We keep losing small pick-and-place jobs because we have no angular gripper in our range. I want a two-finger, air-powered one that closes and opens under air, for parts up to 0.1 kg on small assembly machines. Count on 10,000 a year and a works cost under €35. We're a pneumatics maker: the honing cell is set for 16 mm bores and stays that way. Assembly is two people at a bench, so nothing that has to be sorted, matched or shimmed.

Each finger should close with 0.39 N m at 0.5 MPa. The fingers open to 30 degrees between them and close to 10 degrees past parallel. Supply is 0.1 to 0.6 MPa, unlubricated, and it has to move at the bottom of that range. Duty is up to 150 cycles a minute, and the user must be able to slow it down at the gripper with hand tools. Without jaws, keep it under 100 g and inside 45 mm (the way the fingers open) x 27 x 70 long, whatever the fingers are doing.

It has to fit what customers already own. Jaws: fingers 8 wide and 7 thick, 9 apart when parallel, with a flat 16 long to the tip and two M3 threads, 4 and 11 from the tip. Base: a 17 H9 recess 1.5 deep, and two M4 on the diagonal of a 22 x 15 rectangle. Front and back: two M4, 24 apart, 24.5 up. One of the sides the fingers open towards: two M4, 16 apart, 30 up. The opposite side gets two M5 air ports. Our magnetic switches slide into a groove 5.8 deep, 5.6 wide at the mouth and 6.4 inside; put one groove on each of those two sides.

**Design reasoning**

**One 16 mm piston isn't enough**

The jaws fix more than they seem to. Fingers 7 thick and 9 apart have their centre lines 16 apart, so I put the pivots there, 8 mm either side of the bore. A piston rod on the centre line can then pull on an arm of 8 mm at most.

With an 8 mm rod (7.95 as made), the closing area is π/4 × (16² − 7.95²) = 151 mm². At 0.5 MPa that is 76 N, or 38 N a finger, and 38 × 8 = 0.30 N m. The brief wants 0.39. A larger bore would do it, but the honing cell is set for 16.

So I need a second piston. Two in tandem on one rod would need a fixed, sealed wall between them and more air ways. Two opposed pistons in one bore need neither: closing air goes between them. Piston A, below, pulls the inner arms down through its rod. Piston B slides on that rod and pushes up on a heel outside each pivot. With the heel roller 4.4 mm out, the torque is 38 × (8 + 4.4) = 0.47 N m before friction. The pull down and the push up also nearly cancel at the pivot, which is left mainly with the grip reaction.

To open, air goes under piston A alone. The fingers spread and their heels push piston B back down.

**Fingers that are all one part**

The bench can't sort left from right, so both fingers are the same part, one turned half round the bore. Each inner arm is 1.6 thick and set 0.9 off the middle, so the two lie side by side, 0.2 apart, in a 3.7 slit in piston A's rod. Each arm has a 3.6 slot with its own 3.57 roller. The two rollers share a 2 mm pin but turn opposite ways.

I allow 16 degrees outward and 9.5 inward a finger, past the rated 15 and 5. Piston A's stroke is 8 × (tan 16° + tan 9.5°) = 3.6 mm, and piston B works through 1.9 mm.

The slot's lower prong is the highly stressed spot. In a centred grip at 0.6 MPa it carries 45 N. At 6.5 mm from the pivot, where it is 1.83 deep, the lever is 1.8 mm and the bending stress 45 × 1.82 / (1.6 × 1.83² / 6) = 92 MPa, before the notch and before any blow. If one finger meets the work alone, its prong takes all of piston A's pull and the other finger's share of piston B's push: 91 + 45 × 4.4 / 8 = 116 N, or 2.6 times as much. That asks for hard steel. Milling this shape from bar, 20,000 times a year, would eat the cost target. I choose metal injection moulding in 420 stainless, hardened to 48 HRC, then ground only at the jaw seats, sides, pivot bore and slot. The price is half a degree of draft and a cored root, which also holds grease for the pivot.

The heel rollers stand 11.6 to 12.7 mm from the bore axis, beyond the piston's edge. A steel plate, 27 long and 1.6 thick, carries piston B's force out to them. Its wing overhangs by 5.1 mm, so 45 × 5.1 / (7.8 × 1.6² / 6) = 69 MPa. It is stamped in C45, hardened and ground, and piston B's collar is staked into it.

The pivot shafts and rollers are 100Cr6 and the centre pin C45, all hardened and ground. The heel pins are bought needle rollers, shut in by the slot's cheeks.

**The body grows out from the bore**

From the axis outward I have 8 mm of bore, 1.5 of wall and 5.8 of switch groove, which makes the body 30.6 wide. At the 17 mm seat of the end cap the wall is down to 1.0, and the hoop stress is about 0.6 × 8.5 / 1.0 = 5 MPa. The section is constant, so 6063-T6 is extruded with its grooves and a core, then sawn, machined, honed and hard anodised. A steel body would weigh about 130 g alone.

The pistons are turned 6061-T6, hard anodised. At 0.1 MPa piston A has only 15 N to close with. Squeezed O-rings would take much of that, so each piston has a thin-webbed pneumatic packing, which I estimate at 6 N from rest. A U-cup seals the rod. Piston A carries a magnet ring for the switches.

**Air and speed**

The closing port opens between the pistons through a 1.5 mm throat. The throat ends in a 16.5 undercut with gentle ramps, so piston A's packing isn't cut on a hole's edge as it goes in from the top.

The opening port is blind. A 2 mm passage, drilled from the base and plugged by a pressed ball, leads down to a brass needle in a 1 mm seat, and from there under piston A. All air to and from that chamber passes the needle, so one screw slows both strokes. Its taper of 3 degrees a side opens about 0.07 mm² a turn over four turns. A collar that can't pass the housing's thread stops air from blowing it out.

**Where it stops**

Shut on nothing, piston A lands on a rim of the acetal end cap. Piston B adds to the load through the fingers: 91 + 52 = 143 N on 32 mm², or 4.5 MPa. Four notches let air under the piston for the next start. A bore circlip holds the cap and leaves the 17 mm recess free below it.

Open, the pistons meet on a urethane ring only 10 mm across. Outside it, 122 mm² stays open to the air, so 0.1 MPa gives 12 N to part them.

**Assembly and service**

Everything that slides or turns is greased for life. The ball, cap and circlip go in first. Piston B, with plate and seals, slides over piston A's rod; the clevis is 7.4 across, so it passes inside the seal's lips. Both centre rollers lie in a hollow ledge in the clevis while the pin goes through, and an E-ring keeps it. The group drops in from the top. Each finger slides in until its slot takes its roller, then gets its shaft and an M3 set screw with thread locker. The throttle goes in last. Taking out the set screws and shafts frees the fingers again. The only lines are two hoses and any switch leads.

**Check against the brief**

- Closing torque, 0.39 N m: 0.46 before friction at the worst angle, about 11 degrees open, and an estimated 0.39 after it. That leaves no margin; to be tested, and if it falls short the heel arm must grow.
- 0.1 kg part: met at 0.5 MPa and up to 29 m/s², if the torque is confirmed. 19.5 N a finger at 20 mm holds 2 × 0.1 × 19.5 = 3.9 N at a friction of 0.1, against 1 N of weight. At 0.1 MPa the fingers should move, but the grip is too weak for that part. The machine's acceleration and lowest gripping pressure are to be asked.
- Angles: met, 32 degrees open and 19 past parallel, for 30 and 10.
- 0.1 MPa start: 12 N to close and 17 to open (the cap's rim covers 32 mm²) exceed the estimated drag of 6 a piston; to be tested.
- 150 cycles a minute: at 80 mm/s piston A closes in 0.05 s of a 0.4 s cycle. The opening stroke's time and the life on the first greasing, with unlubricated air, are to be tested.
- Speed set at the gripper: met, with screwdriver and spanner. The strokes can't be set separately.
- Mass: met, 90 g of 100.
- Size: met, 40.5 x 23.6 x 63.5 at worst in 45 x 27 x 70, with fingers open and needle wide open for the first figure.
- Jaws, mounting, ports and grooves: met, drawn to the brief's sizes. The side M4 threads are 6.5 deep, as 8 would break into the bore. The ports take fittings with studs up to 4 long. A corner of the throttle's hexagon can overhang one switch groove by 0.3, so a switch there must lie flush; the buyer must confirm that theirs do. Switching over a 3.6 mm stroke is to be tested.
- €35: not costed. The extruded body, single finger moulding, stamped plate and moulded cap serve it. Quotes and bench times are needed before release.
- No sorting, matching or shimming: met. Left and right parts are the same, and 0.03 of play takes H7 bores and h6 shafts.

These weak spots stay open. Heavy jaws with the needle wide open would overload the bumper: I estimate 107 mJ with 12 g steel jaws, against about 74 that it can last. Above 9 g a jaw, the needle must stay near its setting of 1.7 turns, so its collar must grow by 1 mm to stop it there. The hardest opening blow may put 620 MPa into the finger's prong, against a fatigue limit near 690; unless firmer figures bear out both estimates, the prong must be deeper. The closing stop has no bumper, and the blow on its rim is still to be worked out. The wall is 0.6 mm between circlip groove and switch grooves, and 0.5 at one spot by the needle; a tolerance sum must show what is left at worst. The grip relaxes when air is lost, and the part can then fall or be flung at someone. The instructions packed with each gripper must therefore warn of this, and call for a guard on the machine that keeps people out from under the part and stops one that is flung. Is that enough for the buyer, or must a check valve hold the grip? Open fingers reach 2.2 mm past the side mounting face, so a plate there mustn't stand up beside them; ask whether customers' plates do.

design.py (build123d, millimetres) builds the pieces and their assembly, and ends with product, the parts list, where each made piece names the folder of its shop programs. Its other words: bodies: what moves as one, the first standing still; joins: how the copies of a body hold; joints: a tree, each at 0 in the pose drawn; after: joints that move first; holds_by: the pair that keeps a setting, or hand, or load; flexible: thin and springy; stops: copies that meet at the end of a range; loops: pins that close a linkage; followers: pushed along until they touch; order: each copy with the way it comes from, and how far; show: about six seconds of the product at work; set: formed after fitting; comes_out: pulls right out; along: threaded on before the wire is fixed; yearly: how many are made in a year; spec: the ratings, loads, sizes and flows of such a product; drives: what moves each axis; tools: tool points with their payload.

FILE: design.py
"""Two-finger pneumatic angular gripper: 16 mm bore, double acting, two opposed pistons."""

import math

from build123d import *


# Threads: major diameter, pitch, tap drill
M2_5 = (2.5, 0.45, 2.05)
M3 = (3, 0.5, 2.5)
M4 = (4, 0.7, 3.3)
M5 = (5, 0.8, 4.2)
M5_FINE = (5, 0.5, 4.5)
TAP_LEAD = 2  # pitches by which a bottoming tap's tip passes the full thread
TAP_ROOM = 1.5  # pitches of drilled hole under the tap's tip
DRILL_POINT = 140
LEAD_IN = 0.3
EDGE_BREAK = 0.15
SEAL_LEAD_ANGLE = 30
RUNNING_PLAY = 0.03

# Body: outside
BODY_W = 30.6
BODY_T = 23.6
BODY_H = 44.6
BODY_CORNER_R = 0.3
SWITCH_DEPTH = 5.8
SWITCH_MOUTH = 5.6
SWITCH_LIP = 1.1
SWITCH_POCKET = 6.4
SWITCH_FLOOR_R = 0.5
SLOT_W = 8.1
SLOT_DEPTH = 13.4
SLOT_Z = BODY_H - SLOT_DEPTH
PIVOT_D = 3
PIVOT_X = 8
PIVOT_DROP = 3.9
PIVOT_Z = BODY_H - PIVOT_DROP

# Body: cylinder
BORE = 16
RELIEF_D = 16.5  # the closing throat opens into this undercut, so piston A's seal passes it untouched
RELIEF_W = 2
RELIEF_RAMP = 14
TOP_BORE = 17.8
TOP_BORE_Z = 32.2  # the seals' lead-in runs from here to below the slot's floor
TOP_LEAD = (TOP_BORE - BORE) / 2 / math.tan(math.radians(SEAL_LEAD_ANGLE))
RECESS_D = 17  # 17 H9 locating recess, and the cap's seat
RECESS_DEPTH = 1.5
RECESS_LEAD = 0.4
CAP_SEAT_Z = 6.1
RING_GROOVE_D = 17.8  # DIN 472 17 x 1
RING_GROOVE_W = 1.1
RECESS_MOUTH = RECESS_D + 2 * RECESS_LEAD * math.tan(math.radians(SEAL_LEAD_ANGLE))

# Body: mounting threads, M4 x 0.7. All thread depths are of full thread; the cross holes are tapped into the switch grooves.
BASE_THREAD = 8
SIDE_THREAD = 6.5  # a deeper hole would meet the bore
MOUNT_MOUTH = 4.8
BASE_PITCH_X = 22
BASE_PITCH_Y = 15
BASE_HOLES = [(side * BASE_PITCH_X / 2, side * BASE_PITCH_Y / 2) for side in (-1, 1)]
CROSS_PITCH = 24
CROSS_Z = 24.5
CROSS_D = 3.4  # the thread's core passes an M3 bolt
SIDE_PITCH = 16
SIDE_Z = 30
SIDE_MOUTH = 5.2

# Set screws on the pivot shafts, ISO 4026 M3 x 4
SET_Y = 8
SET_MOUTH = 3.5
SET_THREAD = 6
SET_SCREW_L = 4
SET_SCREW_POINT = 0.36
SET_SCREW_KEY = 1.5

# Air ways. Ports M5 x 0.8: +y closes, between the pistons; -y opens, past the needle to below piston A.
PORT_Y = 6.5
PORT_Z = 18.3
PORT_MOUTH = 5.4
PORT_THREAD = 4.5  # for M5 fittings with studs to 4 long
THROAT_D = 1.5
THROAT_DEPTH = 12.2
PASSAGE_D = 2
PASSAGE_X = 8.9
PASSAGE_DEPTH = 17.5
BALL_D = 2.5
BALL_SEAT_D = 2.45  # the hard ball sizes its seat and seals metal on metal
BALL_SEAT_DEPTH = 2.6
BALL_Z = 1.8
NEEDLE_Z = 7
NEEDLE_HOLE_THREAD = 5.7
SEAT_D = 1
SEAT_DEPTH = 11.6
GLAND_D = 5.5
GLAND_DEPTH = 1

# Finger: the origin is on its pivot, +x points to the other finger
FINGER_W = 8
FINGER_T = 7
FINGER_L = 22.6
FINGER_EDGE_R = 0.7
TIP_R = 0.9
FINGER_DRAFT = 0.5  # to both sides of the parting line
SEAM_W = 0.1  # the parting line across the tip
SEAM_H = 0.05
SEAT_L = 16
JAW_FROM_TIP = 4
JAW_PITCH = 7
JAW_HOLES = [FINGER_L - JAW_FROM_TIP - k * JAW_PITCH for k in range(2)]  # M3 x 0.5
JAW_MOUTH = 3.5
ROOT_T = 7.5
ROOT_BOTTOM = -3
CORE_D = 2  # cores the root from below, and holds the pivot's grease
CORE_X = 0.3
CORE_TOP = 5.4
CORE_END_R = 0.7
EAR_BLEND_R = 1.5
HEEL_TOP = 2.5
HEEL_BLEND_R = 1.2
HEEL_CORNER_R = 0.9
HEEL_X = -4.4
HEEL_Z = -2.4
EAR_R = 2.1
HEEL_END = HEEL_X - EAR_R
EAR_SLOPE = 20
FORK_W = 5.2
FORK_R = 2.8
FORK_EDGE = 0.2
ARM_L = 10
ARM_TOP = 3.5
ARM_BOTTOM = -ARM_TOP  # the lower prong takes the grip and the opening blow
ARM_NECK = -2.9  # the underside by the root clears the slit's floor and piston B's collar
ARM_NECK_L = 5
ARM_RAMP = 30  # from the neck down to the lower prong
ARM_T = 1.6
ARM_Y = -0.9  # the two arms lie side by side in the clevis
ARM_NOSE = 0.5
ARM_ROOT_R = 0.5
ARM_SLOT_W = 3.6
ARM_RELIEF_X = 7.3  # the slot's ground flanks run out in a round relief, short of the roller's track
ARM_RELIEF_D = 3.7
SHUT_ANGLE = 9.5  # each finger, inward; the rated -10 degrees between them lies inside this
OPEN_ANGLE = 16  # each finger, outward: the rated 30 degrees between them, and a degree a side for tolerances

# Shafts, pins and rollers
PIVOT_SHAFT_D = PIVOT_D - RUNNING_PLAY
PIVOT_SHAFT_L = 23.5
HEEL_ROLLER_D = 4.8
HEEL_ROLLER_L = 4.9
HEEL_PIN_D = 2  # needle roller DIN 5402
HEEL_PIN_L = 7.8
HEEL_PIN_HOLE = HEEL_PIN_D + 0.1  # the pin floats in the hard ears, shut in by the body's cheeks
ROLLER_BORE = 2.1  # too small to grind, so it has play for what hardening moves
CENTRE_HOLE = 2.05
CENTRE_PIN_D = 2
CENTRE_PIN_L = 9
CENTRE_HEAD_D = 3.2
CENTRE_HEAD_H = 0.8
CENTRE_ROLLER_D = ARM_SLOT_W - RUNNING_PLAY
CENTRE_ROLLER_L = 2.2
E_RING_AT = 7.65  # from under the pin's head
E_RING_GROOVE = 1.5  # DIN 6799 1.5
E_RING_D = 4
E_RING_T = 0.4
E_RING_SLOT = E_RING_T + 0.05

# Sliding seals: low-friction pneumatic packings, drawn free
PISTON_GROOVE_D = 11  # Z-section piston seal 16 x 11 x 1.6
PISTON_GROOVE_W = 2
PISTON_SEAL_W = 1.6
PISTON_SEAL_WEB = 0.45  # the web is the spring: the bead presses with 0.1 N a mm
PISTON_SEAL_BEAD = 0.7
PISTON_SEAL_PRESS = 0.1  # on the groove's floor and on the bore
ROD = 8
ROD_GROOVE_D = 11  # miniature U-cup 8 x 11 x 2.1
ROD_GROOVE_W = 2.5
ROD_SEAL_H = 2.1
ROD_SEAL_HEEL = 0.9
ROD_SEAL_LIP = 0.35
ROD_SEAL_PRESS = 0.2  # each lip

# O-rings: bore, cord
CAP_SEAL = (15, 1)
HOUSING_SEAL = (4, 0.8)
NEEDLE_SEAL = (1.6, 0.6)

# Piston A: the origin is under its foot
PISTON_D = BORE - 0.1  # 0.05 of play is left when both are hard anodised
ROD_D = ROD - 0.05  # 8 f8 for the U-cup, once hard anodised
ROD_BORE = ROD + 0.05
ROD_RAMP = 15  # leads the rod seal from the clevis onto the rod, below the slit
FOOT_D = 14.6
FOOT_H = 1.4  # keeps the piston's land above the needle's seat
LAND = 1
MAGNET_D = 15.5
MAGNET_BORE = 12
MAGNET_H = 2
MAGNET_SLIT = 0.5  # the ring opens to pass the piston's land
MAGNET_GROOVE_W = MAGNET_H + 0.2
BUMPER_D = 10  # leaves most of both pistons' faces open to the air when they meet
BUMPER_H = 1.5
NECK_D = 7.2  # holds the bumper
A_SEAL_Z = FOOT_H + LAND
A_MAGNET_Z = A_SEAL_Z + PISTON_GROOVE_W + LAND
A_HEAD_H = A_MAGNET_Z + MAGNET_GROOVE_W + LAND
CLEVIS_D = 7.4  # passes inside the rod seal's lips
CLEVIS_L = 7.4
CLEVIS_W = 4.6
CLEVIS_OVER_PIN = 2.5
CRADLE_D = 16  # a hollow ledge in each cheek holds the centre rollers in line until the pin is in
CRADLE_DEPTH = CLEVIS_OVER_PIN + ARM_SLOT_W / 2 + 0.15
SLIT_W = 3.7  # between the ledges, for the fingers' arms
SLIT_DEPTH = 7.1
CENTRE_ROLLER_Y = RUNNING_PLAY - (CLEVIS_W - CENTRE_ROLLER_L) / 2

# End cap and retaining ring
CAP_D = RECESS_D - 0.2
CAP_H = 3.4
CAP_STOP_D = 14
CAP_STOP_BORE = 12
CAP_STOP_H = 0.5
CAP_STOP_R = 0.8
CAP_VENTS = 4  # notches in the rim let the air under the whole piston
CAP_VENT_R = 1.5
CAP_VENT_DEPTH = 0.45
CAP_GROOVE_D = 15.4
CAP_GROOVE_W = 1.4
CAP_GROOVE_R = 0.3
CAP_DISH_D = 11
CAP_DISH_DEPTH = 1
CAP_DISH_DRAFT = 15
CAP_DISH_R = 0.8
RING_T = 1
RING_BACK = 2.1
RING_LUG = 3.9
RING_EYE = 1.7
RING_GAP = 4.4

# Thrust plate
PLATE_T = 1.6
PLATE_L = 27
PLATE_W = 7.8
PLATE_HUB_D = 15.6
PLATE_CORNER_R = 0.8
PLATE_HOLE = 10
PLATE_SINK = 0.3  # takes the staked collar flush

# Piston B: the origin is on its lower face
B_SEAL_Z = 3.2
B_ROD_SEAL_Z = 7
COLLAR_D = PLATE_HOLE - 0.05
COLLAR_BORE = 8.3  # staking can't close it onto the rod
COLLAR_BORE_UNDER = 0.6

# Speed needle. Housing: the origin is under its hexagon. Needle: the origin is on its point.
HOUSING_AF = 7
HOUSING_HEX_H = 2.7
HOUSING_STUD_L = 5.3
HOUSING_NECK_D = 4.2
HOUSING_BORE = 2.6
HOUSING_BORE_DEPTH = 4.3
HEX_CHAMFER_ANGLE = 30
NUT_AF = 5  # ISO 4032 M2.5
NUT_H = 2
NEEDLE_OUT = 6.6
NEEDLE_TURNS_OPEN = 1.7  # as set, piston A closes at 80 mm a second
NEEDLE_POINT_D = 0.8
NEEDLE_TAPER = 3  # a side: each turn opens 0.07 mm2, and the point stays in the seat when wide open
NEEDLE_TAPER_L = 2.8
NEEDLE_STEM_Z = 3.5
NEEDLE_STEM_D = 2
NEEDLE_COLLAR_D = HOUSING_BORE - 0.05
NEEDLE_COLLAR_Z = 4.9
NEEDLE_COLLAR_L = 2.3
NEEDLE_COLLAR_END = NEEDLE_COLLAR_Z + NEEDLE_COLLAR_L
NEEDLE_RELIEF_D = 1.85
NEEDLE_RELIEF_W = 1
NEEDLE_GROOVE_D = 1.65
NEEDLE_GROOVE_W = 0.8
NEEDLE_SEAL_Z = NEEDLE_COLLAR_Z + NEEDLE_COLLAR_L / 2
DRIVER_SLOT_W = 0.5
DRIVER_SLOT_DEPTH = 0.8


def sin(degrees):
    return math.sin(math.radians(degrees))


def cos(degrees):
    return math.cos(math.radians(degrees))


def tan(degrees):
    return math.tan(math.radians(degrees))


def point_length(d):
    """The length of a drill's point."""
    return d / 2 / tan(DRILL_POINT / 2)


def tap_depth(thread, full):
    """How deep the tap's tip goes for that depth of full thread."""
    return full + TAP_LEAD * thread[1]


def drill_depth(thread, full):
    """How deep a blind hole is drilled for that depth of full thread."""
    return tap_depth(thread, full) + TAP_ROOM * thread[1]


def centre_pin_z(outward):
    """The height of the centre pin with the fingers so many degrees outward."""
    return PIVOT_Z + PIVOT_X * tan(outward)


def plate_lift(outward):
    """How far the thrust plate stands above the slot's floor when it bears on the heel rollers."""
    return PIVOT_Z + HEEL_X * sin(outward) + HEEL_Z * cos(outward) - HEEL_ROLLER_D / 2 - PLATE_T - SLOT_Z


# Shut, piston A stands on the cap. Open, the two pistons meet on the bumper.
CAP_Z = RECESS_DEPTH + RING_T
A_Z = CAP_Z + CAP_H + CAP_STOP_H
PIN_Z = centre_pin_z(-SHUT_ANGLE)
A_STROKE = centre_pin_z(OPEN_ANGLE) - PIN_Z
A_PIN_Z = PIN_Z - A_Z
A_LENGTH = A_PIN_Z + CLEVIS_OVER_PIN
ROD_END = A_LENGTH - CLEVIS_L - (ROD_D - CLEVIS_D) / 2 / tan(ROD_RAMP)
B_Z = A_Z + A_HEAD_H + BUMPER_H + A_STROKE - plate_lift(OPEN_ANGLE)
B_SHOULDER = SLOT_Z - B_Z

# Screwed home, the needle's taper shuts its seat. Screwed out, its collar meets the end of the housing's thread.
SEAT_X = BODY_W / 2 - drill_depth(M5_FINE, NEEDLE_HOLE_THREAD) - point_length(M5_FINE[2] - SEAT_D)
NEEDLE_X = SEAT_X - (SEAT_D - NEEDLE_POINT_D) / 2 / tan(NEEDLE_TAPER) + NEEDLE_TURNS_OPEN * M2_5[1]
NEEDLE_L = BODY_W / 2 + NEEDLE_OUT - NEEDLE_X
NEEDLE_TAPER_D = NEEDLE_POINT_D + 2 * NEEDLE_TAPER_L * tan(NEEDLE_TAPER)
NEEDLE_SPARE = BODY_W / 2 - HOUSING_STUD_L + HOUSING_BORE_DEPTH - NEEDLE_X - NEEDLE_COLLAR_END

STANDING = (Align.CENTER, Align.CENTER, Align.MIN)
HANGING = (Align.CENTER, Align.CENTER, Align.MAX)


def half_section(points):
    """The half section of a round piece, from (diameter, z) points."""
    with BuildSketch(Plane.XZ) as section:
        with BuildLine():
            Polyline([(d / 2, z) for d, z in points], close=True)
        make_face()
    return section.sketch


def drilled_hole(d, depth):
    """A blind hole with its drill point, at each current location."""
    with BuildPart(mode=Mode.PRIVATE) as drill:
        revolve(half_section([(0, 0), (d, 0), (d, -depth), (0, -depth - point_length(d))]), Axis.Z)
    add(drill.part, mode=Mode.SUBTRACT)


def tapped_hole(thread, full, mouth):
    """A blind, countersunk thread with its run-out, at each current location."""
    drilled_hole(thread[2], drill_depth(thread, full))
    CounterSinkHole(thread[0] / 2, mouth / 2, tap_depth(thread, full), counter_sink_angle=90)


def groove(inner, outer, z, width):
    """A square groove round the z axis."""
    revolve(half_section([(inner, z), (outer, z), (outer, z + width), (inner, z + width)]), Axis.Z, mode=Mode.SUBTRACT)


def rims(part, d):
    """The round edges of that diameter, from the lowest up."""
    return part.edges().filter_by(GeomType.CIRCLE).filter_by(lambda edge: abs(edge.radius - d / 2) < 1e-4).sort_by(Axis.Z)


def hexagon_crown(af, z, way):
    """Chamfers the corners of a hexagon at its end z; way points out of that end."""
    revolve(half_section([(af - 0.1, z), (2 * af, z), (2 * af, z - way * (af + 0.1) / 2 * tan(HEX_CHAMFER_ANGLE))]), Axis.Z, mode=Mode.SUBTRACT)


def body_section():
    """The extruded section, with a switch groove in each narrow face."""
    with BuildSketch() as section:
        RectangleRounded(BODY_W, BODY_T, BODY_CORNER_R)
        with PolarLocations(BODY_W / 2 - SWITCH_LIP, 2):
            Rectangle(SWITCH_DEPTH - SWITCH_LIP, SWITCH_POCKET, align=(Align.MAX, Align.CENTER), mode=Mode.SUBTRACT)
            Rectangle(2 * SWITCH_LIP, SWITCH_MOUTH, mode=Mode.SUBTRACT)
        fillet(section.vertices().group_by(lambda corner: round(abs(corner.X), 3))[0], SWITCH_FLOOR_R)
    return section.sketch


def make_body():
    def narrow_face(side, y, z):
        return Plane((side * BODY_W / 2, y, z), z_dir=(side, 0, 0))

    def wide_face(side, x, z):
        return Plane((x, side * BODY_T / 2, z), z_dir=(0, side, 0))

    def base(x, y):
        return Plane((x, y, 0), z_dir=(0, 0, -1))

    with BuildPart() as body:
        with BuildSketch():
            RectangleRounded(BODY_W, BODY_T, BODY_CORNER_R)
        extrude(amount=BODY_H)
        chamfer(body.faces().filter_by(Axis.Z).edges(), EDGE_BREAK)
        extrude(body_section(), BODY_H, mode=Mode.INTERSECT)

        # Cylinder: recess and cap seat, bore with the throat's undercut, lead-in and top bore
        ramp_end = RELIEF_W / 2 + (RELIEF_D - BORE) / 2 / tan(RELIEF_RAMP)
        revolve(half_section([
            (0, 0), (RECESS_MOUTH, 0), (RECESS_D, RECESS_LEAD), (RECESS_D, CAP_SEAT_Z), (BORE, CAP_SEAT_Z),
            (BORE, PORT_Z - ramp_end), (RELIEF_D, PORT_Z - RELIEF_W / 2), (RELIEF_D, PORT_Z + RELIEF_W / 2), (BORE, PORT_Z + ramp_end),
            (BORE, TOP_BORE_Z - TOP_LEAD), (TOP_BORE, TOP_BORE_Z), (TOP_BORE, BODY_H), (0, BODY_H)]), Axis.Z, mode=Mode.SUBTRACT)
        groove(BORE, RING_GROOVE_D, RECESS_DEPTH, RING_GROOVE_W)
        with Locations((0, 0, RECESS_DEPTH + RING_GROOVE_W)):  # leads the cap's seal out of the groove
            Cone(RECESS_MOUTH / 2, RECESS_D / 2, RECESS_LEAD, align=STANDING, mode=Mode.SUBTRACT)

        # Finger slot, with a lead-in along its top edges
        with BuildSketch(Plane.YZ):
            with Locations((0, BODY_H)):
                Rectangle(SLOT_W, 2 * SLOT_DEPTH)
                RegularPolygon(SLOT_W / 2 + LEAD_IN, 4)
        extrude(amount=BODY_W, both=True, mode=Mode.SUBTRACT)

        # Pivots and their set screws
        with Locations([wide_face(side, x, PIVOT_Z) for side in (-1, 1) for x in (-PIVOT_X, PIVOT_X)]):
            CounterSinkHole(PIVOT_D / 2, PIVOT_D / 2 + EDGE_BREAK, BODY_T / 2, counter_sink_angle=90)
        with Locations([narrow_face(side, -side * SET_Y, PIVOT_Z) for side in (-1, 1)]):
            tapped_hole(M3, SET_THREAD, SET_MOUTH)

        # Mounting: wide faces, narrow face, base
        with Locations([wide_face(side, x * CROSS_PITCH / 2, CROSS_Z) for side in (-1, 1) for x in (-1, 1)]):
            CounterSinkHole(M4[0] / 2, MOUNT_MOUTH / 2, BODY_T / 2, counter_sink_angle=90)
        with Locations([narrow_face(-1, side * SIDE_PITCH / 2, SIDE_Z) for side in (-1, 1)]):
            tapped_hole(M4, SIDE_THREAD, SIDE_MOUTH)
        with Locations([base(x, y) for x, y in BASE_HOLES]):
            tapped_hole(M4, BASE_THREAD, MOUNT_MOUTH)

        # Ports, needle chamber and seat, closing throat, and the passage from the opening port to the needle
        with Locations([narrow_face(1, side * PORT_Y, PORT_Z) for side in (-1, 1)]):
            tapped_hole(M5, PORT_THREAD, PORT_MOUTH)
        with Locations(narrow_face(1, -PORT_Y, NEEDLE_Z)):
            drilled_hole(M5_FINE[2], drill_depth(M5_FINE, NEEDLE_HOLE_THREAD))
            drilled_hole(SEAT_D, SEAT_DEPTH)
            Hole(M5_FINE[0] / 2, tap_depth(M5_FINE, NEEDLE_HOLE_THREAD))
            CounterSinkHole(GLAND_D / 2, GLAND_D / 2 + EDGE_BREAK, GLAND_DEPTH, counter_sink_angle=90)
        with Locations(narrow_face(1, PORT_Y, PORT_Z)):
            drilled_hole(THROAT_D, THROAT_DEPTH)
        with Locations(base(PASSAGE_X, -PORT_Y)):
            drilled_hole(PASSAGE_D, PASSAGE_DEPTH)
            CounterSinkHole(BALL_SEAT_D / 2, BALL_SEAT_D / 2 + LEAD_IN, BALL_SEAT_DEPTH, counter_sink_angle=90)
    return body.part


def inner_arm():
    """The inner arm without its slot, from inside the finger's root."""
    root_face = ROOT_T / 2 - FINGER_W / 2 * tan(FINGER_DRAFT)
    ramp_end = ARM_NECK_L + (ARM_NECK - ARM_BOTTOM) / tan(ARM_RAMP)
    with BuildPart(mode=Mode.PRIVATE) as arm:
        with BuildSketch(Plane.XY.offset(ARM_BOTTOM)) as plan:
            with Locations((root_face, ARM_Y)):
                Rectangle(ARM_L - root_face, ARM_T, align=(Align.MIN, Align.CENTER))
                Rectangle(ARM_ROOT_R, ARM_T + 3 * ARM_ROOT_R, align=(Align.MAX, Align.CENTER))
            fillet(plan.vertices().sort_by_distance((root_face, ARM_Y))[:2], ARM_ROOT_R)
        extrude(amount=ARM_TOP - ARM_BOTTOM)
        chamfer(arm.edges().filter_by(Axis.Y).group_by(Axis.X)[-1], ARM_NOSE)
        with BuildSketch(Plane.XZ) as neck:
            Polygon((0, ARM_BOTTOM), (ramp_end, ARM_BOTTOM), (ARM_NECK_L, ARM_NECK), (0, ARM_NECK), align=None)
            fillet(neck.vertices().sort_by_distance((ARM_NECK_L, ARM_NECK))[0], ARM_ROOT_R)
        extrude(amount=FINGER_W, both=True, mode=Mode.SUBTRACT)
    return arm.part


def fork_room():
    """The room for the heel roller: open outward and downward, with a broken edge round its window."""
    back, mouth = HEEL_X + FORK_R, HEEL_END + FORK_EDGE
    with BuildPart(mode=Mode.PRIVATE) as room:
        for x, flare in ((back, (mouth - back) * tan(FINGER_DRAFT)), (mouth, 0), (HEEL_END - FORK_EDGE, 2 * FORK_EDGE)):
            with BuildSketch(Plane.YZ.offset(x)), Locations((0, HEEL_Z)):
                Rectangle(FORK_W + 2 * flare, 2 * (FORK_R + flare))
        loft(ruled=True)
        fillet(room.edges().group_by(Axis.X)[-1].sort_by(Axis.Z)[-1], FORK_R)
    return room.part


def root_core(bottom=2 * ROOT_BOTTOM):
    """The round-ended, drafted hollow in the finger's root."""
    with BuildPart(mode=Mode.PRIVATE) as core:
        with Locations((CORE_X, 0, bottom)):
            Cone(CORE_D / 2 + (CORE_TOP - bottom) * tan(FINGER_DRAFT), CORE_D / 2, CORE_TOP - bottom, align=STANDING)
        fillet(rims(core, CORE_D), CORE_END_R)
    return core.part


def finger_blank(stock=0):
    """The finger without its jaw seats and threads, with so much stock on its sides, bores and slot."""
    half = FINGER_W / 2 + stock
    ear_end = (HEEL_X + EAR_R * sin(EAR_SLOPE), HEEL_Z - EAR_R * cos(EAR_SLOPE))
    ear_foot = (ear_end[0] + (ROOT_BOTTOM - ear_end[1]) / tan(EAR_SLOPE), ROOT_BOTTOM)
    with BuildPart(mode=Mode.PRIVATE) as blank:
        # Blade, root and heel, drafted from the parting line
        with BuildSketch(Plane.XZ) as outline:
            with BuildLine():
                Polyline(ear_end, ear_foot, (ROOT_T / 2, ROOT_BOTTOM), (ROOT_T / 2, FINGER_L), (-ROOT_T / 2, FINGER_L),
                         (-ROOT_T / 2, HEEL_TOP), (HEEL_END, HEEL_TOP), (HEEL_END, HEEL_Z))
                CenterArc((HEEL_X, HEEL_Z), EAR_R, 180, 90 + EAR_SLOPE)
            make_face()
            fillet(outline.vertices().group_by(Axis.Y)[-1], TIP_R)
            for corner, radius in (((-ROOT_T / 2, HEEL_TOP), HEEL_BLEND_R), ((HEEL_END, HEEL_TOP), HEEL_CORNER_R), (ear_foot, EAR_BLEND_R)):
                fillet(outline.vertices().sort_by_distance(corner)[0], radius)
        extrude(amount=half)
        draft(blank.faces().group_by(Axis.Y)[1], Plane.XZ, FINGER_DRAFT)
        fillet(blank.faces().sort_by(Axis.Y)[0].edges(), FINGER_EDGE_R + stock)
        mirror(about=Plane.XZ)

        # Parting seam across the tip
        with BuildSketch(Plane.YZ), Locations((0, FINGER_L)):
            Polygon((0, SEAM_H), (-SEAM_W, -SEAM_H), (SEAM_W, -SEAM_H), align=None)
        extrude(amount=ROOT_T / 2 - TIP_R - SEAM_H, both=True)

        # Inner arm, with its slot, the slot's relief and its lead-in
        add(inner_arm())
        with BuildSketch(Plane.XZ):
            with Locations((ARM_RELIEF_X, 0)):
                Circle(ARM_RELIEF_D / 2)
                Rectangle(ARM_L, ARM_SLOT_W - 2 * stock, align=(Align.MIN, Align.CENTER))
            with Locations((ARM_L, 0)):
                RegularPolygon(ARM_SLOT_W / 2 + LEAD_IN, 4)
        extrude(amount=half, both=True, mode=Mode.SUBTRACT)

        # Fork, grease pocket, heel pin holes and pivot
        add([fork_room(), root_core()], mode=Mode.SUBTRACT)
        with Locations([Plane((HEEL_X, side * half, HEEL_Z), z_dir=(0, side, 0)) for side in (-1, 1)]):
            CounterSinkHole(HEEL_PIN_HOLE / 2, HEEL_PIN_HOLE / 2 + EDGE_BREAK + stock, half, counter_sink_angle=90)
        with Locations([Plane((0, side * half, 0), z_dir=(0, side, 0)) for side in (-1, 1)]):
            CounterSinkHole(PIVOT_D / 2 - stock, PIVOT_D / 2 + LEAD_IN + stock, half, counter_sink_angle=90)
    return blank.part


def make_finger():
    with BuildPart() as finger:
        add(finger_blank())
        with Locations((0, 0, FINGER_L - SEAT_L)), PolarLocations(FINGER_T / 2, 2):
            Box(FINGER_T, 2 * FINGER_W, FINGER_L, align=(Align.MIN, Align.CENTER, Align.MIN), mode=Mode.SUBTRACT)
        with Locations([Plane((side * FINGER_T / 2, 0, z), z_dir=(side, 0, 0)) for side in (-1, 1) for z in JAW_HOLES]):
            CounterSinkHole(M3[0] / 2, JAW_MOUTH / 2, FINGER_T / 2, counter_sink_angle=90)
    return finger.part


def make_piston_a():
    with BuildPart() as piston:
        revolve(half_section([
            (0, 0), (FOOT_D, 0), (FOOT_D, FOOT_H), (PISTON_D, FOOT_H), (PISTON_D, A_HEAD_H), (ROD_D, A_HEAD_H),
            (ROD_D, ROD_END), (CLEVIS_D, A_LENGTH - CLEVIS_L), (CLEVIS_D, A_LENGTH), (0, A_LENGTH)]), Axis.Z)
        chamfer([rims(piston, FOOT_D)[0], *rims(piston, PISTON_D), rims(piston, CLEVIS_D)[-1]], LEAD_IN)
        groove(PISTON_GROOVE_D, BORE, A_SEAL_Z, PISTON_GROOVE_W)
        groove(MAGNET_BORE, BORE, A_MAGNET_Z, MAGNET_GROOVE_W)
        groove(NECK_D, ROD_BORE, A_HEAD_H, BUMPER_H)

        # Clevis: slit, the rollers' cradle, and the pin's hole with its lead-in
        with Locations((0, 0, A_LENGTH)):
            Box(BORE, SLIT_W, SLIT_DEPTH, align=HANGING, mode=Mode.SUBTRACT)
        with Locations((0, 0, A_LENGTH - CRADLE_DEPTH + CRADLE_D / 2)):
            Cylinder(CRADLE_D / 2, CLEVIS_W, rotation=(90, 0, 0), mode=Mode.SUBTRACT)
        with Locations(Plane((0, -CLEVIS_D / 2, A_PIN_Z), z_dir=(0, -1, 0))):
            CounterSinkHole(CENTRE_HOLE / 2, CENTRE_HOLE / 2 + LEAD_IN, counter_sink_angle=90)
    return piston.part


def make_piston_b(staked=True):
    """As staked, its collar fills the countersink of the thrust plate; before, it is straight and longer."""
    flare = PLATE_SINK + (PLATE_HOLE - COLLAR_D) / 2
    spare = flare ** 2 * (COLLAR_D / 2 + flare / 3) / ((COLLAR_D ** 2 - COLLAR_BORE ** 2) / 4)
    top = B_SHOULDER + PLATE_T + (0 if staked else spare)
    with BuildPart() as piston:
        Cylinder(PISTON_D / 2, B_SHOULDER, align=STANDING)
        Cylinder(COLLAR_D / 2, top, align=STANDING)
        Hole(ROD_BORE / 2)
        chamfer([*rims(piston, PISTON_D), rims(piston, ROD_BORE)[0]], LEAD_IN)
        groove(PISTON_GROOVE_D, BORE, B_SEAL_Z, PISTON_GROOVE_W)
        groove(ROD_D, ROD_GROOVE_D, B_ROD_SEAL_Z, ROD_GROOVE_W)
        with Locations((0, 0, top)):
            drilled_hole(COLLAR_BORE, top - B_SHOULDER + COLLAR_BORE_UNDER)
        if staked:
            revolve(half_section([(COLLAR_D, top - flare), (COLLAR_D + 2 * flare, top), (COLLAR_D, top)]), Axis.Z)
    return piston.part


def plate_outline():
    with BuildSketch() as outline:
        Circle(PLATE_L / 2)
        Rectangle(2 * PLATE_L, PLATE_W, mode=Mode.INTERSECT)
        Circle(PLATE_HUB_D / 2)
        fillet(outline.vertices().filter_by(lambda corner: abs(corner.Y) > 1), PLATE_CORNER_R)
    return outline.sketch


def make_thrust_plate():
    with BuildPart() as plate:
        extrude(plate_outline(), PLATE_T)
        with Locations((0, 0, PLATE_T)):
            CounterSinkHole(PLATE_HOLE / 2, PLATE_HOLE / 2 + PLATE_SINK, counter_sink_angle=90)
    return plate.part


def make_end_cap():
    with BuildPart() as cap:
        Cylinder(CAP_D / 2, CAP_H, align=STANDING)
        chamfer(rims(cap, CAP_D)[-1], LEAD_IN)
        Cone(CAP_DISH_D / 2, CAP_DISH_D / 2 - CAP_DISH_DEPTH * tan(CAP_DISH_DRAFT), CAP_DISH_DEPTH, align=STANDING, mode=Mode.SUBTRACT)
        fillet(cap.edges().filter_by(GeomType.CIRCLE).group_by(Axis.Z)[1], CAP_DISH_R)
        groove(CAP_GROOVE_D, RECESS_D, (CAP_H - CAP_GROOVE_W) / 2, CAP_GROOVE_W)
        fillet(rims(cap, CAP_GROOVE_D), CAP_GROOVE_R)

        # Stop rim, with its vents
        top, inner, outer = CAP_H + CAP_STOP_H, CAP_STOP_BORE - CAP_STOP_H, CAP_STOP_D + CAP_STOP_H
        revolve(half_section([(inner, CAP_H), (outer, CAP_H), (CAP_STOP_D, top), (CAP_STOP_BORE, top)]), Axis.Z)
        fillet([*rims(cap, inner), *rims(cap, outer)], CAP_STOP_R)
        with Locations((0, 0, top - CAP_VENT_DEPTH + CAP_VENT_R)), PolarLocations(CAP_STOP_BORE / 2, CAP_VENTS, start_angle=45):
            Cylinder(CAP_VENT_R, CAP_D - CAP_STOP_BORE, rotation=(0, 90, 0), mode=Mode.SUBTRACT)
    return cap.part


def make_bumper():
    with BuildPart() as bumper:
        Cylinder(BUMPER_D / 2, BUMPER_H, align=STANDING)
        Hole(NECK_D / 2)
    return bumper.part


def make_pivot_shaft():
    with BuildPart() as shaft:
        Cylinder(PIVOT_SHAFT_D / 2, PIVOT_SHAFT_L)
        chamfer(rims(shaft, PIVOT_SHAFT_D), EDGE_BREAK)
    return shaft.part


def roller(d, bore, length):
    with BuildPart() as ring:
        Cylinder(d / 2, length)
        Hole(bore / 2)
        chamfer(ring.edges().filter_by(GeomType.CIRCLE), EDGE_BREAK)
    return ring.part


def make_heel_roller():
    return roller(HEEL_ROLLER_D, ROLLER_BORE, HEEL_ROLLER_L)


def make_centre_roller():
    return roller(CENTRE_ROLLER_D, ROLLER_BORE, CENTRE_ROLLER_L)


def make_centre_pin():
    with BuildPart() as pin:
        Cylinder(CENTRE_HEAD_D / 2, CENTRE_HEAD_H, align=HANGING)
        Cylinder(CENTRE_PIN_D / 2, CENTRE_PIN_L, align=STANDING)
        chamfer([rims(pin, CENTRE_HEAD_D)[0], rims(pin, CENTRE_PIN_D)[-1]], LEAD_IN)
        groove(E_RING_GROOVE, CENTRE_HOLE, E_RING_AT, E_RING_SLOT)
    return pin.part


def make_needle_housing():
    with BuildPart() as housing:
        with BuildSketch():
            RegularPolygon(HOUSING_AF / 2, 6, major_radius=False)
        extrude(amount=HOUSING_HEX_H)
        hexagon_crown(HOUSING_AF, HOUSING_HEX_H, 1)
        Cylinder(M5_FINE[0] / 2, HOUSING_STUD_L, align=HANGING)
        chamfer(rims(housing, M5_FINE[0])[0], LEAD_IN)
        groove(HOUSING_NECK_D, GLAND_D, -GLAND_DEPTH, GLAND_DEPTH)
        Hole(M2_5[0] / 2)
        with Locations(Plane((0, 0, -HOUSING_STUD_L), z_dir=(0, 0, -1))):
            CounterSinkHole(HOUSING_BORE / 2, HOUSING_BORE / 2 + EDGE_BREAK, HOUSING_BORE_DEPTH, counter_sink_angle=2 * SEAL_LEAD_ANGLE)
    return housing.part


def make_needle():
    """The collar can't pass the housing's thread, so air can't blow the needle out."""
    with BuildPart() as needle:
        revolve(half_section([
            (0, 0), (NEEDLE_POINT_D, 0), (NEEDLE_TAPER_D, NEEDLE_TAPER_L), (NEEDLE_STEM_D, NEEDLE_STEM_Z),
            (NEEDLE_STEM_D, NEEDLE_COLLAR_Z - LEAD_IN), (NEEDLE_COLLAR_D, NEEDLE_COLLAR_Z),
            (NEEDLE_COLLAR_D, NEEDLE_COLLAR_END), (M2_5[0], NEEDLE_COLLAR_END), (M2_5[0], NEEDLE_L), (0, NEEDLE_L)]), Axis.Z)
        chamfer(rims(needle, M2_5[0])[-1], LEAD_IN)
        groove(NEEDLE_RELIEF_D, HOUSING_BORE, NEEDLE_COLLAR_END, NEEDLE_RELIEF_W)
        groove(NEEDLE_GROOVE_D, HOUSING_BORE, NEEDLE_SEAL_Z - NEEDLE_GROOVE_W / 2, NEEDLE_GROOVE_W)
        with Locations((0, 0, NEEDLE_L)):
            Box(DRIVER_SLOT_W, NUT_AF, DRIVER_SLOT_DEPTH, align=HANGING, mode=Mode.SUBTRACT)
    return needle.part


# Bought parts

def make_o_ring(bore, cord):
    with BuildPart() as ring:
        Torus((bore + cord) / 2, cord / 2)
    return ring.part


def make_piston_seal():
    """A Z section: seat and sealing bead, joined by a slanted web. It seals both ways."""
    seat = (PISTON_GROOVE_D + PISTON_SEAL_BEAD) / 2 - PISTON_SEAL_PRESS
    bead = (BORE - PISTON_SEAL_BEAD) / 2 + PISTON_SEAL_PRESS
    with BuildPart() as seal:
        with BuildSketch(Plane.XZ):
            SlotCenterPoint(((seat + bead) / 2, 0), (bead, PISTON_SEAL_W / 3), PISTON_SEAL_WEB)
            with Locations((seat, 0), (bead, 0)):
                Ellipse(PISTON_SEAL_BEAD / 2, PISTON_SEAL_W / 2)
        revolve(axis=Axis.Z)
    return seal.part


def make_rod_seal():
    """The origin is on its heel; the lips point down, toward the air between the pistons."""
    press, lip = 2 * ROD_SEAL_PRESS, 2 * ROD_SEAL_LIP
    with BuildPart() as seal:
        revolve(half_section([
            (ROD + press, 0), (ROD + press, -ROD_SEAL_HEEL), (ROD - press, ROD_SEAL_LIP - ROD_SEAL_H), (ROD - press + lip, -ROD_SEAL_H),
            ((ROD + ROD_GROOVE_D) / 2, -ROD_SEAL_HEEL),
            (ROD_GROOVE_D + press - lip, -ROD_SEAL_H), (ROD_GROOVE_D + press, ROD_SEAL_LIP - ROD_SEAL_H),
            (ROD_GROOVE_D - press, -ROD_SEAL_HEEL), (ROD_GROOVE_D - press, 0)]), Axis.Z)
    return seal.part


def make_magnet():
    with BuildPart() as magnet:
        Cylinder(MAGNET_D / 2, MAGNET_H, align=STANDING)
        Hole(MAGNET_BORE / 2)
        Box(MAGNET_SLIT, MAGNET_D, MAGNET_H, align=(Align.CENTER, Align.MIN, Align.MIN), mode=Mode.SUBTRACT)
    return magnet.part


def make_heel_pin():
    with BuildPart() as pin:
        Cylinder(HEEL_PIN_D / 2, HEEL_PIN_L)
        fillet(rims(pin, HEEL_PIN_D), LEAD_IN)
    return pin.part


def make_plug_ball():
    with BuildPart() as ball:
        Sphere(BALL_D / 2)
    return ball.part


def make_set_screw():
    with BuildPart() as screw:
        Cylinder(M3[0] / 2, SET_SCREW_L, align=HANGING)
        chamfer(rims(screw, M3[0])[0], SET_SCREW_POINT)
        with BuildSketch():
            RegularPolygon(SET_SCREW_KEY / 2, 6, major_radius=False)
        extrude(amount=-SET_SCREW_KEY, mode=Mode.SUBTRACT)
    return screw.part


def make_lock_nut():
    with BuildPart() as nut:
        with BuildSketch():
            RegularPolygon(NUT_AF / 2, 6, major_radius=False)
        extrude(amount=NUT_H)
        hexagon_crown(NUT_AF, NUT_H, 1)
        hexagon_crown(NUT_AF, 0, -1)
        Hole(M2_5[0] / 2)
    return nut.part


def make_e_ring():
    with BuildPart() as ring:
        with BuildSketch():
            Circle(E_RING_D / 2)
            Circle(E_RING_GROOVE / 2, mode=Mode.SUBTRACT)
            jaw = 0.425 * E_RING_GROOVE
            Polygon((0, -jaw), (jaw, -jaw), (E_RING_D / 2, -1.6 * jaw), (E_RING_D / 2, 1.6 * jaw), (jaw, jaw), (0, jaw), align=None, mode=Mode.SUBTRACT)
            with PolarLocations(E_RING_GROOVE / 2, 2, start_angle=115, angular_range=260):
                Circle(E_RING_GROOVE / 3, mode=Mode.SUBTRACT)  # between the three teeth
        extrude(amount=E_RING_T)
    return ring.part


def make_retaining_ring():
    outer = RING_GROOVE_D / 2
    reach, across = outer - RING_LUG + RING_EYE, RING_GAP / 2 + RING_EYE
    turn = math.degrees(math.asin(across / reach))
    with BuildPart() as ring:
        with BuildSketch() as flat:
            Circle(outer + RING_BACK)
            with Locations((0, -0.2 * RING_BACK)):
                Circle(outer - 0.8 * RING_BACK, mode=Mode.SUBTRACT)  # the ring thins toward its lugs
            with Locations(Rotation(0, 0, turn)):
                with Locations((-RING_GAP / 4, -outer)):
                    Rectangle(2 * RING_EYE + RING_GAP / 2, 2 * RING_LUG)
            mirror(about=Plane.YZ)
            Circle(outer, mode=Mode.INTERSECT)
            Rectangle(RING_GAP, 2 * outer, align=(Align.CENTER, Align.MAX), mode=Mode.SUBTRACT)
            fillet(flat.vertices(), 0.2 * RING_BACK)
            with Locations([(side * across, -reach * cos(turn)) for side in (-1, 1)]):
                Circle(RING_EYE / 2, mode=Mode.SUBTRACT)
        extrude(amount=RING_T)
    return ring.part


# The right half of the mechanism is the left one, turned half round the bore.
HALVES = [Rotation(0, 0, 0), Rotation(0, 0, 180)]
ALONG_X = Rotation(0, 90, 0) * Rotation(0, 0, 90)
ALONG_Y = Rotation(-90, 0, 0)
FINGERS = [half * Location((-PIVOT_X, 0, PIVOT_Z), (0, SHUT_ANGLE, 0)) for half in HALVES]
HEELS = [finger * Location((HEEL_X, 0, HEEL_Z)) * ALONG_Y for finger in FINGERS]


def on_bore(z):
    return Location((0, 0, z))


def on_centre_pin(y):
    return Location((0, y, PIN_Z)) * ALONG_Y


def on_needle(x):
    return Location((x, -PORT_Y, NEEDLE_Z)) * ALONG_X

if __name__ == "__main__":
    finger, piston_seal = make_finger(), make_piston_seal()
    assembly = Compound(children=[
        on_bore(0) * make_body(),  # Body-1
        Location((PASSAGE_X, -PORT_Y, BALL_Z)) * make_plug_ball(),  # Plug ball-1
        on_bore(RECESS_DEPTH) * make_retaining_ring(),  # Retaining ring-1
        on_bore(CAP_Z) * make_end_cap(),  # End cap-1
        on_bore(CAP_Z + CAP_H / 2) * make_o_ring(*CAP_SEAL),  # Cap seal-1
        on_bore(A_Z) * make_piston_a(),  # Piston A-1
        on_bore(A_Z + A_SEAL_Z + PISTON_GROOVE_W / 2) * piston_seal,  # Piston seal-1
        on_bore(A_Z + A_MAGNET_Z) * make_magnet(),  # Magnet ring-1
        on_bore(A_Z + A_HEAD_H) * make_bumper(),  # Bumper-1
        on_bore(B_Z) * make_piston_b(),  # Piston B-1
        on_bore(B_Z + B_SEAL_Z + PISTON_GROOVE_W / 2) * piston_seal,  # Piston seal-2
        on_bore(B_Z + B_ROD_SEAL_Z + ROD_GROOVE_W) * make_rod_seal(),  # Rod seal-1
        on_bore(SLOT_Z) * make_thrust_plate(),  # Thrust plate-1
        on_centre_pin(-CLEVIS_D / 2) * make_centre_pin(),  # Centre pin-1
        on_centre_pin(E_RING_AT - CLEVIS_D / 2) * Rotation(0, 0, 90) * make_e_ring(),  # E-ring-1
        *[half * on_centre_pin(CENTRE_ROLLER_Y) * make_centre_roller() for half in HALVES],  # Centre roller
        *[place * finger for place in FINGERS],  # Finger
        *[place * make_heel_roller() for place in HEELS],  # Heel roller
        *[place * make_heel_pin() for place in HEELS],  # Heel pin
        *[place * ALONG_Y * make_pivot_shaft() for place in FINGERS],  # Pivot shaft
        *[half * Location((-PIVOT_X - PIVOT_SHAFT_D / 2 - SET_SCREW_L, SET_Y, PIVOT_Z), (0, -90, 0)) * make_set_screw() for half in HALVES],  # Set screw
        on_needle(BODY_W / 2) * Rotation(0, 0, 30) * make_needle_housing(),  # Needle housing-1
        on_needle(BODY_W / 2 - GLAND_DEPTH / 2) * make_o_ring(*HOUSING_SEAL),  # Housing seal-1
        on_needle(NEEDLE_X) * make_needle(),  # Speed needle-1
        on_needle(NEEDLE_X + NEEDLE_SEAL_Z) * make_o_ring(*NEEDLE_SEAL),  # Needle seal-1
        on_needle(BODY_W / 2 + HOUSING_HEX_H) * make_lock_nut(),  # Lock nut-1
    ])

# Air, 0.1 to 0.6 MPa, comes from the host's 5/2 valve. The gripper has no electrics; its switch grooves are empty.
# Greased for life with lithium grease NLGI 2: cylinder, rod, all seals, the slot's cheeks, pivots, pins and rollers.
# The packings drag 2 N on each piston, and up to 6 N from rest; 0.1 MPa gives 15 N to close and 20 N to open.
# Closing at 0.5 MPa, each piston gives each finger 38 N, on arms of 8 and 4.4: 0.47 N m before friction,
# 0.42 after the packings (8 N a piston under pressure), 0.40 after pins and pivot; 0.39 is rated.
RATED_NM = 0.39
GRIP_POINT = 20  # from the pivot
RATED_MPA = 0.5
MOST_MPA = 0.6
BORE_AREA = math.pi / 4 * BORE ** 2
RING_AREA = BORE_AREA - math.pi / 4 * ROD_D ** 2
SWING = SHUT_ANGLE + OPEN_ANGLE
SIDES = [("left", 1, -1), ("right", 2, 1)]  # name, copy, sign of x
UP, DOWN, OUT, IN = [0, 0, 1], [0, 0, -1], [1, 0, 0], [-1, 0, 0]
NEEDLE_AT = [BODY_W / 2, -PORT_Y, NEEDLE_Z]
NEEDLE_SHUT, NEEDLE_WIDE = -360 * NEEDLE_TURNS_OPEN, 360 * NEEDLE_SPARE / M2_5[1]


def fingers_at(outward):
    """The travel of piston A that sets the fingers so many degrees outward."""
    return {"piston A": centre_pin_z(outward) - PIN_Z}


def o_ring(size):
    return {"bought": "ORING {}x{}".format(*size), "material": "rubber NBR", "finish": "black rubber"}


def thread(male, size, start, end):
    return {"male": male, "d": size[0], "pitch": size[1], "from": start, "to": end}


product = {
    "name": "Pneumatic angular gripper, 16 mm bore, double piston",
    "yearly": 10000,
    "pieces": {
        "Body": {"folder": "body", "material": "aluminium 6063-T6", "finish": "anodised aluminium",
                 "threads": [thread(False, M5_FINE, [BODY_W / 2 - GLAND_DEPTH, -PORT_Y, NEEDLE_Z], [BODY_W / 2 - NEEDLE_HOLE_THREAD, -PORT_Y, NEEDLE_Z])]},
        "Finger": {"folder": "finger", "material": "stainless steel 420", "finish": "#8f8883 stainless steel"},
        "Piston A": {"folder": "piston_a", "material": "aluminium 6061-T6", "finish": "hard anodised aluminium"},
        "Piston B": {"folder": "piston_b", "material": "aluminium 6061-T6", "finish": "hard anodised aluminium", "set": True},
        "Thrust plate": {"folder": "thrust_plate", "material": "steel C45", "finish": "#5e5c5a phosphated steel"},
        "End cap": {"folder": "end_cap", "material": "acetal (POM)", "finish": "black plastic"},
        "Bumper": {"folder": "bumper", "material": "TPU", "finish": "#d8b060 plastic"},
        "Pivot shaft": {"folder": "pivot_shaft", "material": "bearing steel 100Cr6", "finish": "blackened steel"},
        "Heel roller": {"folder": "heel_roller", "material": "bearing steel 100Cr6", "finish": "ground steel"},
        "Centre roller": {"folder": "centre_roller", "material": "bearing steel 100Cr6", "finish": "ground steel"},
        "Centre pin": {"folder": "centre_pin", "material": "steel C45", "finish": "ground steel"},
        "Needle housing": {"folder": "needle_housing", "material": "brass C360", "finish": "nickel",
                           "threads": [thread(True, M5_FINE, [0, 0, -GLAND_DEPTH], [0, 0, -HOUSING_STUD_L]),
                                       thread(False, M2_5, [0, 0, HOUSING_HEX_H], [0, 0, HOUSING_BORE_DEPTH - HOUSING_STUD_L])]},
        "Speed needle": {"folder": "speed_needle", "material": "brass C360", "finish": "nickel",
                         "threads": [thread(True, M2_5, [0, 0, NEEDLE_L], [0, 0, NEEDLE_COLLAR_END + NEEDLE_RELIEF_W])]},
        "Lock nut": {"bought": "ISO4032 M2.5", "finish": "nickel"},
        "Set screw": {"bought": "ISO4026 M3x4", "finish": "blackened steel"},
        "E-ring": {"bought": "DIN6799 1.5"},
        "Retaining ring": {"bought": "bore circlip DIN 472 17 x 1, groove 17.8 x 1.1", "material": "spring steel", "finish": "blackened spring steel", "grams": 0.67, "flexible": True},
        "Heel pin": {"bought": "needle roller DIN 5402 2 x 7.8", "material": "hardened steel, 60 HRC", "finish": "ground steel", "grams": 0.19},
        "Plug ball": {"bought": "BALL 2.5"},
        "Magnet ring": {"bought": "split rubber-bonded ferrite magnet ring 15.5 x 12 x 2, magnetised along", "material": "rubber NBR", "finish": "dark brown rubber", "grams": 0.55},
        "Piston seal": {"bought": f"low-friction pneumatic piston seal {BORE} x {PISTON_GROOVE_D} x {PISTON_SEAL_W}, Z section, double acting, NBR 70, 10 bar",
                        "material": "rubber NBR", "finish": "black rubber"},
        "Rod seal": {"bought": f"low-friction pneumatic rod lip seal {ROD} x {ROD_GROOVE_D} x {ROD_SEAL_H}, u-cup, NBR 70, 10 bar",
                     "material": "rubber NBR", "finish": "black rubber"},
        "Cap seal": o_ring(CAP_SEAL),
        "Housing seal": o_ring(HOUSING_SEAL),
        "Needle seal": o_ring(NEEDLE_SEAL),
    },
    "bodies": {
        "frame": ["Body-1"],
        "piston A": ["Piston A-1", "Piston seal-1", "Magnet ring-1", "Bumper-1", "Centre pin-1", "E-ring-1"],
        "piston B": ["Piston B-1", "Piston seal-2", "Rod seal-1", "Thrust plate-1"],
        **{f"{side} finger": [f"Finger-{n}", f"Heel pin-{n}"] for side, n, _ in SIDES},
        **{f"{side} heel roller": [f"Heel roller-{n}"] for side, n, _ in SIDES},
        **{f"{side} centre roller": [f"Centre roller-{n}"] for side, n, _ in SIDES},
        "needle": ["Speed needle-1", "Needle seal-1"],
        "lock nut": ["Lock nut-1"],
    },
    "joins": [
        ["Plug ball-1", "Body-1", "press"],
        ["Piston B-1", "Thrust plate-1", "stake"],
        *[[f"Set screw-{n}", "Body-1", "glue"] for _, n, _ in SIDES],  # thread locker, at 0.6 N m
        ["Needle housing-1", "Body-1", "glue"],  # thread locker, so that it stays when the lock nut is undone
    ],
    "joints": [
        {"name": "piston A", "type": "slide", "on": "frame", "moves": "piston A", "at": [0, 0, A_Z + A_SEAL_Z], "axis": UP, "range": [0, A_STROKE]},
        {"name": "piston B", "type": "slide", "on": "frame", "moves": "piston B", "at": [0, 0, B_Z + B_SEAL_Z], "axis": UP, "range": [0, plate_lift(-SHUT_ANGLE)]},
        *[{"name": f"{side} finger", "type": "hinge", "on": "frame", "moves": f"{side} finger", "at": [x * PIVOT_X, 0, PIVOT_Z], "axis": [0, x, 0], "range": [0, SWING]}
          for side, _, x in SIDES],
        *[{"name": f"{side} heel roller", "type": "hinge", "on": f"{side} finger", "moves": f"{side} heel roller", "at": list(HEELS[n - 1].position), "axis": [0, 1, 0]}
          for side, n, _ in SIDES],
        *[{"name": f"{side} centre roller", "type": "hinge", "on": "piston A", "moves": f"{side} centre roller", "at": [0, -x * CENTRE_ROLLER_Y, PIN_Z], "axis": [0, 1, 0]}
          for side, _, x in SIDES],
        {"name": "needle", "type": "screw", "on": "frame", "moves": "needle", "at": NEEDLE_AT, "axis": OUT, "pitch": M2_5[1], "range": [NEEDLE_SHUT, NEEDLE_WIDE],
         "after": {"lock nut": -NEEDLE_SHUT}, "holds_by": ["Lock nut-1", "Needle housing-1"]},
        {"name": "lock nut", "type": "screw", "on": "needle", "moves": "lock nut", "at": NEEDLE_AT, "axis": OUT, "pitch": M2_5[1],
         "range": [0, 360 * math.ceil((NEEDLE_OUT - HOUSING_HEX_H) / M2_5[1])], "comes_out": True},
    ],
    "loops": [{"type": "slot", "between": [f"{side} finger", f"{side} centre roller"], "at": [0, -x * ARM_Y, PIN_Z], "axis": [0, 1, 0], "along": [x * cos(SHUT_ANGLE), 0, sin(SHUT_ANGLE)]}
              for side, _, x in SIDES],
    # As assembled, piston B lies with its plate on the slot's floor. The first closing stroke lifts it to the heel rollers,
    # and from then on it works through 1.9 mm, opposite to piston A.
    # No spring keeps it against the rollers: air does while closing, and its seals' drag while opening
    "followers": [{"joint": "piston B", "between": ["Thrust plate-1", "Heel roller-1"], "toward": 1}],
    "stops": [
        {"joint": "piston A", "at": 0, "between": ["Piston A-1", "End cap-1"]},
        {"joint": "piston A", "at": A_STROKE, "between": ["Bumper-1", "Piston B-1"]},
        {"joint": "needle", "at": NEEDLE_SHUT, "between": ["Speed needle-1", "Body-1"]},
        {"joint": "needle", "at": NEEDLE_WIDE, "between": ["Speed needle-1", "Needle housing-1"]},
    ],
    # Both pistons drive the one gripping motion. The ratings are those of the closing stroke, with the needle as set;
    # opening, the whole bore gives piston A 100 N.
    "drives": [
        {"joint": "piston A", "by": ["Body-1", "Piston A-1"], "rated": round(RING_AREA * RATED_MPA), "peak": round(RING_AREA * MOST_MPA), "speed": 80},
        {"joint": "piston B", "by": ["Body-1", "Piston B-1"], "rated": round(RING_AREA * RATED_MPA), "peak": round(RING_AREA * MOST_MPA), "speed": 40},
    ],
    "tools": [{"on": f"Finger-{n}", "at": list((FINGERS[n - 1] * Location((FINGER_T / 2, 0, GRIP_POINT))).position), "payload_kg": 0.1} for _, n, _ in SIDES],
    "order": [  # every seal, pin, roller and bore is greased before it goes in
        {"put": ["Body-1"]},
        {"put": ["Plug ball-1"], "from": DOWN, "travel": 6},
        {"group": "cap", "steps": [{"put": ["End cap-1"]}, {"put": ["Cap seal-1"], "from": UP, "travel": 6}]},
        {"put": ["@cap"], "from": DOWN, "travel": 10},
        {"put": ["Retaining ring-1"], "from": DOWN, "travel": 6},
        {"group": "upper piston", "steps": [
            {"put": ["Piston B-1"]},
            {"put": ["Thrust plate-1"], "from": UP, "travel": 6},
            {"put": ["Rod seal-1"], "from": UP, "travel": 12},
            {"put": ["Piston seal-2"], "from": DOWN, "travel": 8}]},
        {"group": "centre rollers", "steps": [{"put": ["Centre roller-1"]}, {"put": ["Centre roller-2"], "from": [0, 1, 0], "travel": 4}]},
        {"group": "pistons", "steps": [
            {"put": ["Piston A-1"]},
            {"put": ["Magnet ring-1"], "from": UP, "travel": 35},
            {"put": ["Piston seal-1"], "from": DOWN, "travel": 8},
            {"put": ["Bumper-1"], "from": UP, "travel": 30},
            {"put": ["@upper piston"], "from": UP, "travel": 28},
            {"put": ["@centre rollers"], "from": UP, "travel": 8},  # the pair lies in the cradle, in line with the pin's hole
            {"put": ["Centre pin-1"], "from": [0, -1, 0], "travel": 16},
            {"put": ["E-ring-1"], "from": UP, "travel": 8}]},
        {"put": ["@pistons"], "from": UP, "travel": 42},
        *[step for side, n, x in SIDES for step in (
            {"group": f"{side} finger", "steps": [
                {"put": [f"Finger-{n}"]},
                {"put": [f"Heel roller-{n}"], "from": DOWN, "travel": 10},
                {"put": [f"Heel pin-{n}"], "from": [0, -x, 0], "travel": 10}]},  # it lies level, and its grease keeps it until the cheeks do
            {"put": [f"@{side} finger"], "from": [x * cos(SHUT_ANGLE), 0, sin(SHUT_ANGLE)], "travel": 22},
            {"put": [f"Pivot shaft-{n}"], "from": [0, -1, 0], "travel": 26},
            {"put": [f"Set screw-{n}"], "from": [x, 0, 0], "travel": 10})],
        {"group": "throttle", "steps": [
            {"put": ["Speed needle-1"]},
            {"put": ["Needle seal-1"], "from": IN, "travel": 8},
            {"put": ["Needle housing-1"], "from": OUT, "travel": 14},
            {"put": ["Housing seal-1"], "from": IN, "travel": 10},
            {"put": ["Lock nut-1"], "from": OUT, "travel": 6}]},
        {"put": ["@throttle"], "from": OUT, "travel": 12},
    ],
    "show": [
        {"move": fingers_at(OPEN_ANGLE), "seconds": 1.2},
        {"move": fingers_at(0), "seconds": 1},  # parallel, 9 mm apart
        {"move": fingers_at(OPEN_ANGLE), "seconds": 1},
        {"move": fingers_at(-SHUT_ANGLE), "seconds": 1.2},
        *[{"move": fingers_at(outward), "seconds": 0.4} for outward in 2 * (OPEN_ANGLE, -SHUT_ANGLE)],
    ],
    "spec": {
        "grams": 90,
        "size": [BODY_W + NEEDLE_OUT, BODY_T, PIVOT_Z + FINGER_L],
        "mates": [["Body-1", "M5"], ["Body-1", "M4"], ["Finger-1", "M3"], ["Finger-2", "M3"]],
        "loads": [{"in": "Body-1", "bar": 10 * MOST_MPA},
                  *[{"joint": f"{side} finger", "newton_metres": round(RING_AREA * MOST_MPA / 2 * (PIVOT_X - HEEL_X) / 1000, 2)} for side, _, _ in SIDES]],
        # A finger gets half of each piston's force; piston B's half is counted at piston A, by the ratio of the arms
        "work": [{"drive": "piston A", "by": "fluid", "out": f"{side} finger", "travel": SWING, "newtons": 1000 * RATED_NM,
                  "rated": round(RING_AREA * RATED_MPA / 2 * (1 - HEEL_X / PIVOT_X))} for side, _, _ in SIDES],
        "flows": [
            {"of": "air", "bar": 10 * MOST_MPA, "in": [BODY_W / 2 - 1, PORT_Y, PORT_Z], "out": [0, (BORE + BUMPER_D) / 4, B_Z - 1], "bore": 1},
            {"of": "air", "bar": 10 * MOST_MPA, "in": [BODY_W / 2 - 1, -PORT_Y, PORT_Z], "out": [0, -(BORE + FOOT_D) / 4, A_Z + FOOT_H / 2],
             "open": {"needle": 0}, "shut": {"needle": NEEDLE_SHUT}},
        ],
    },
}
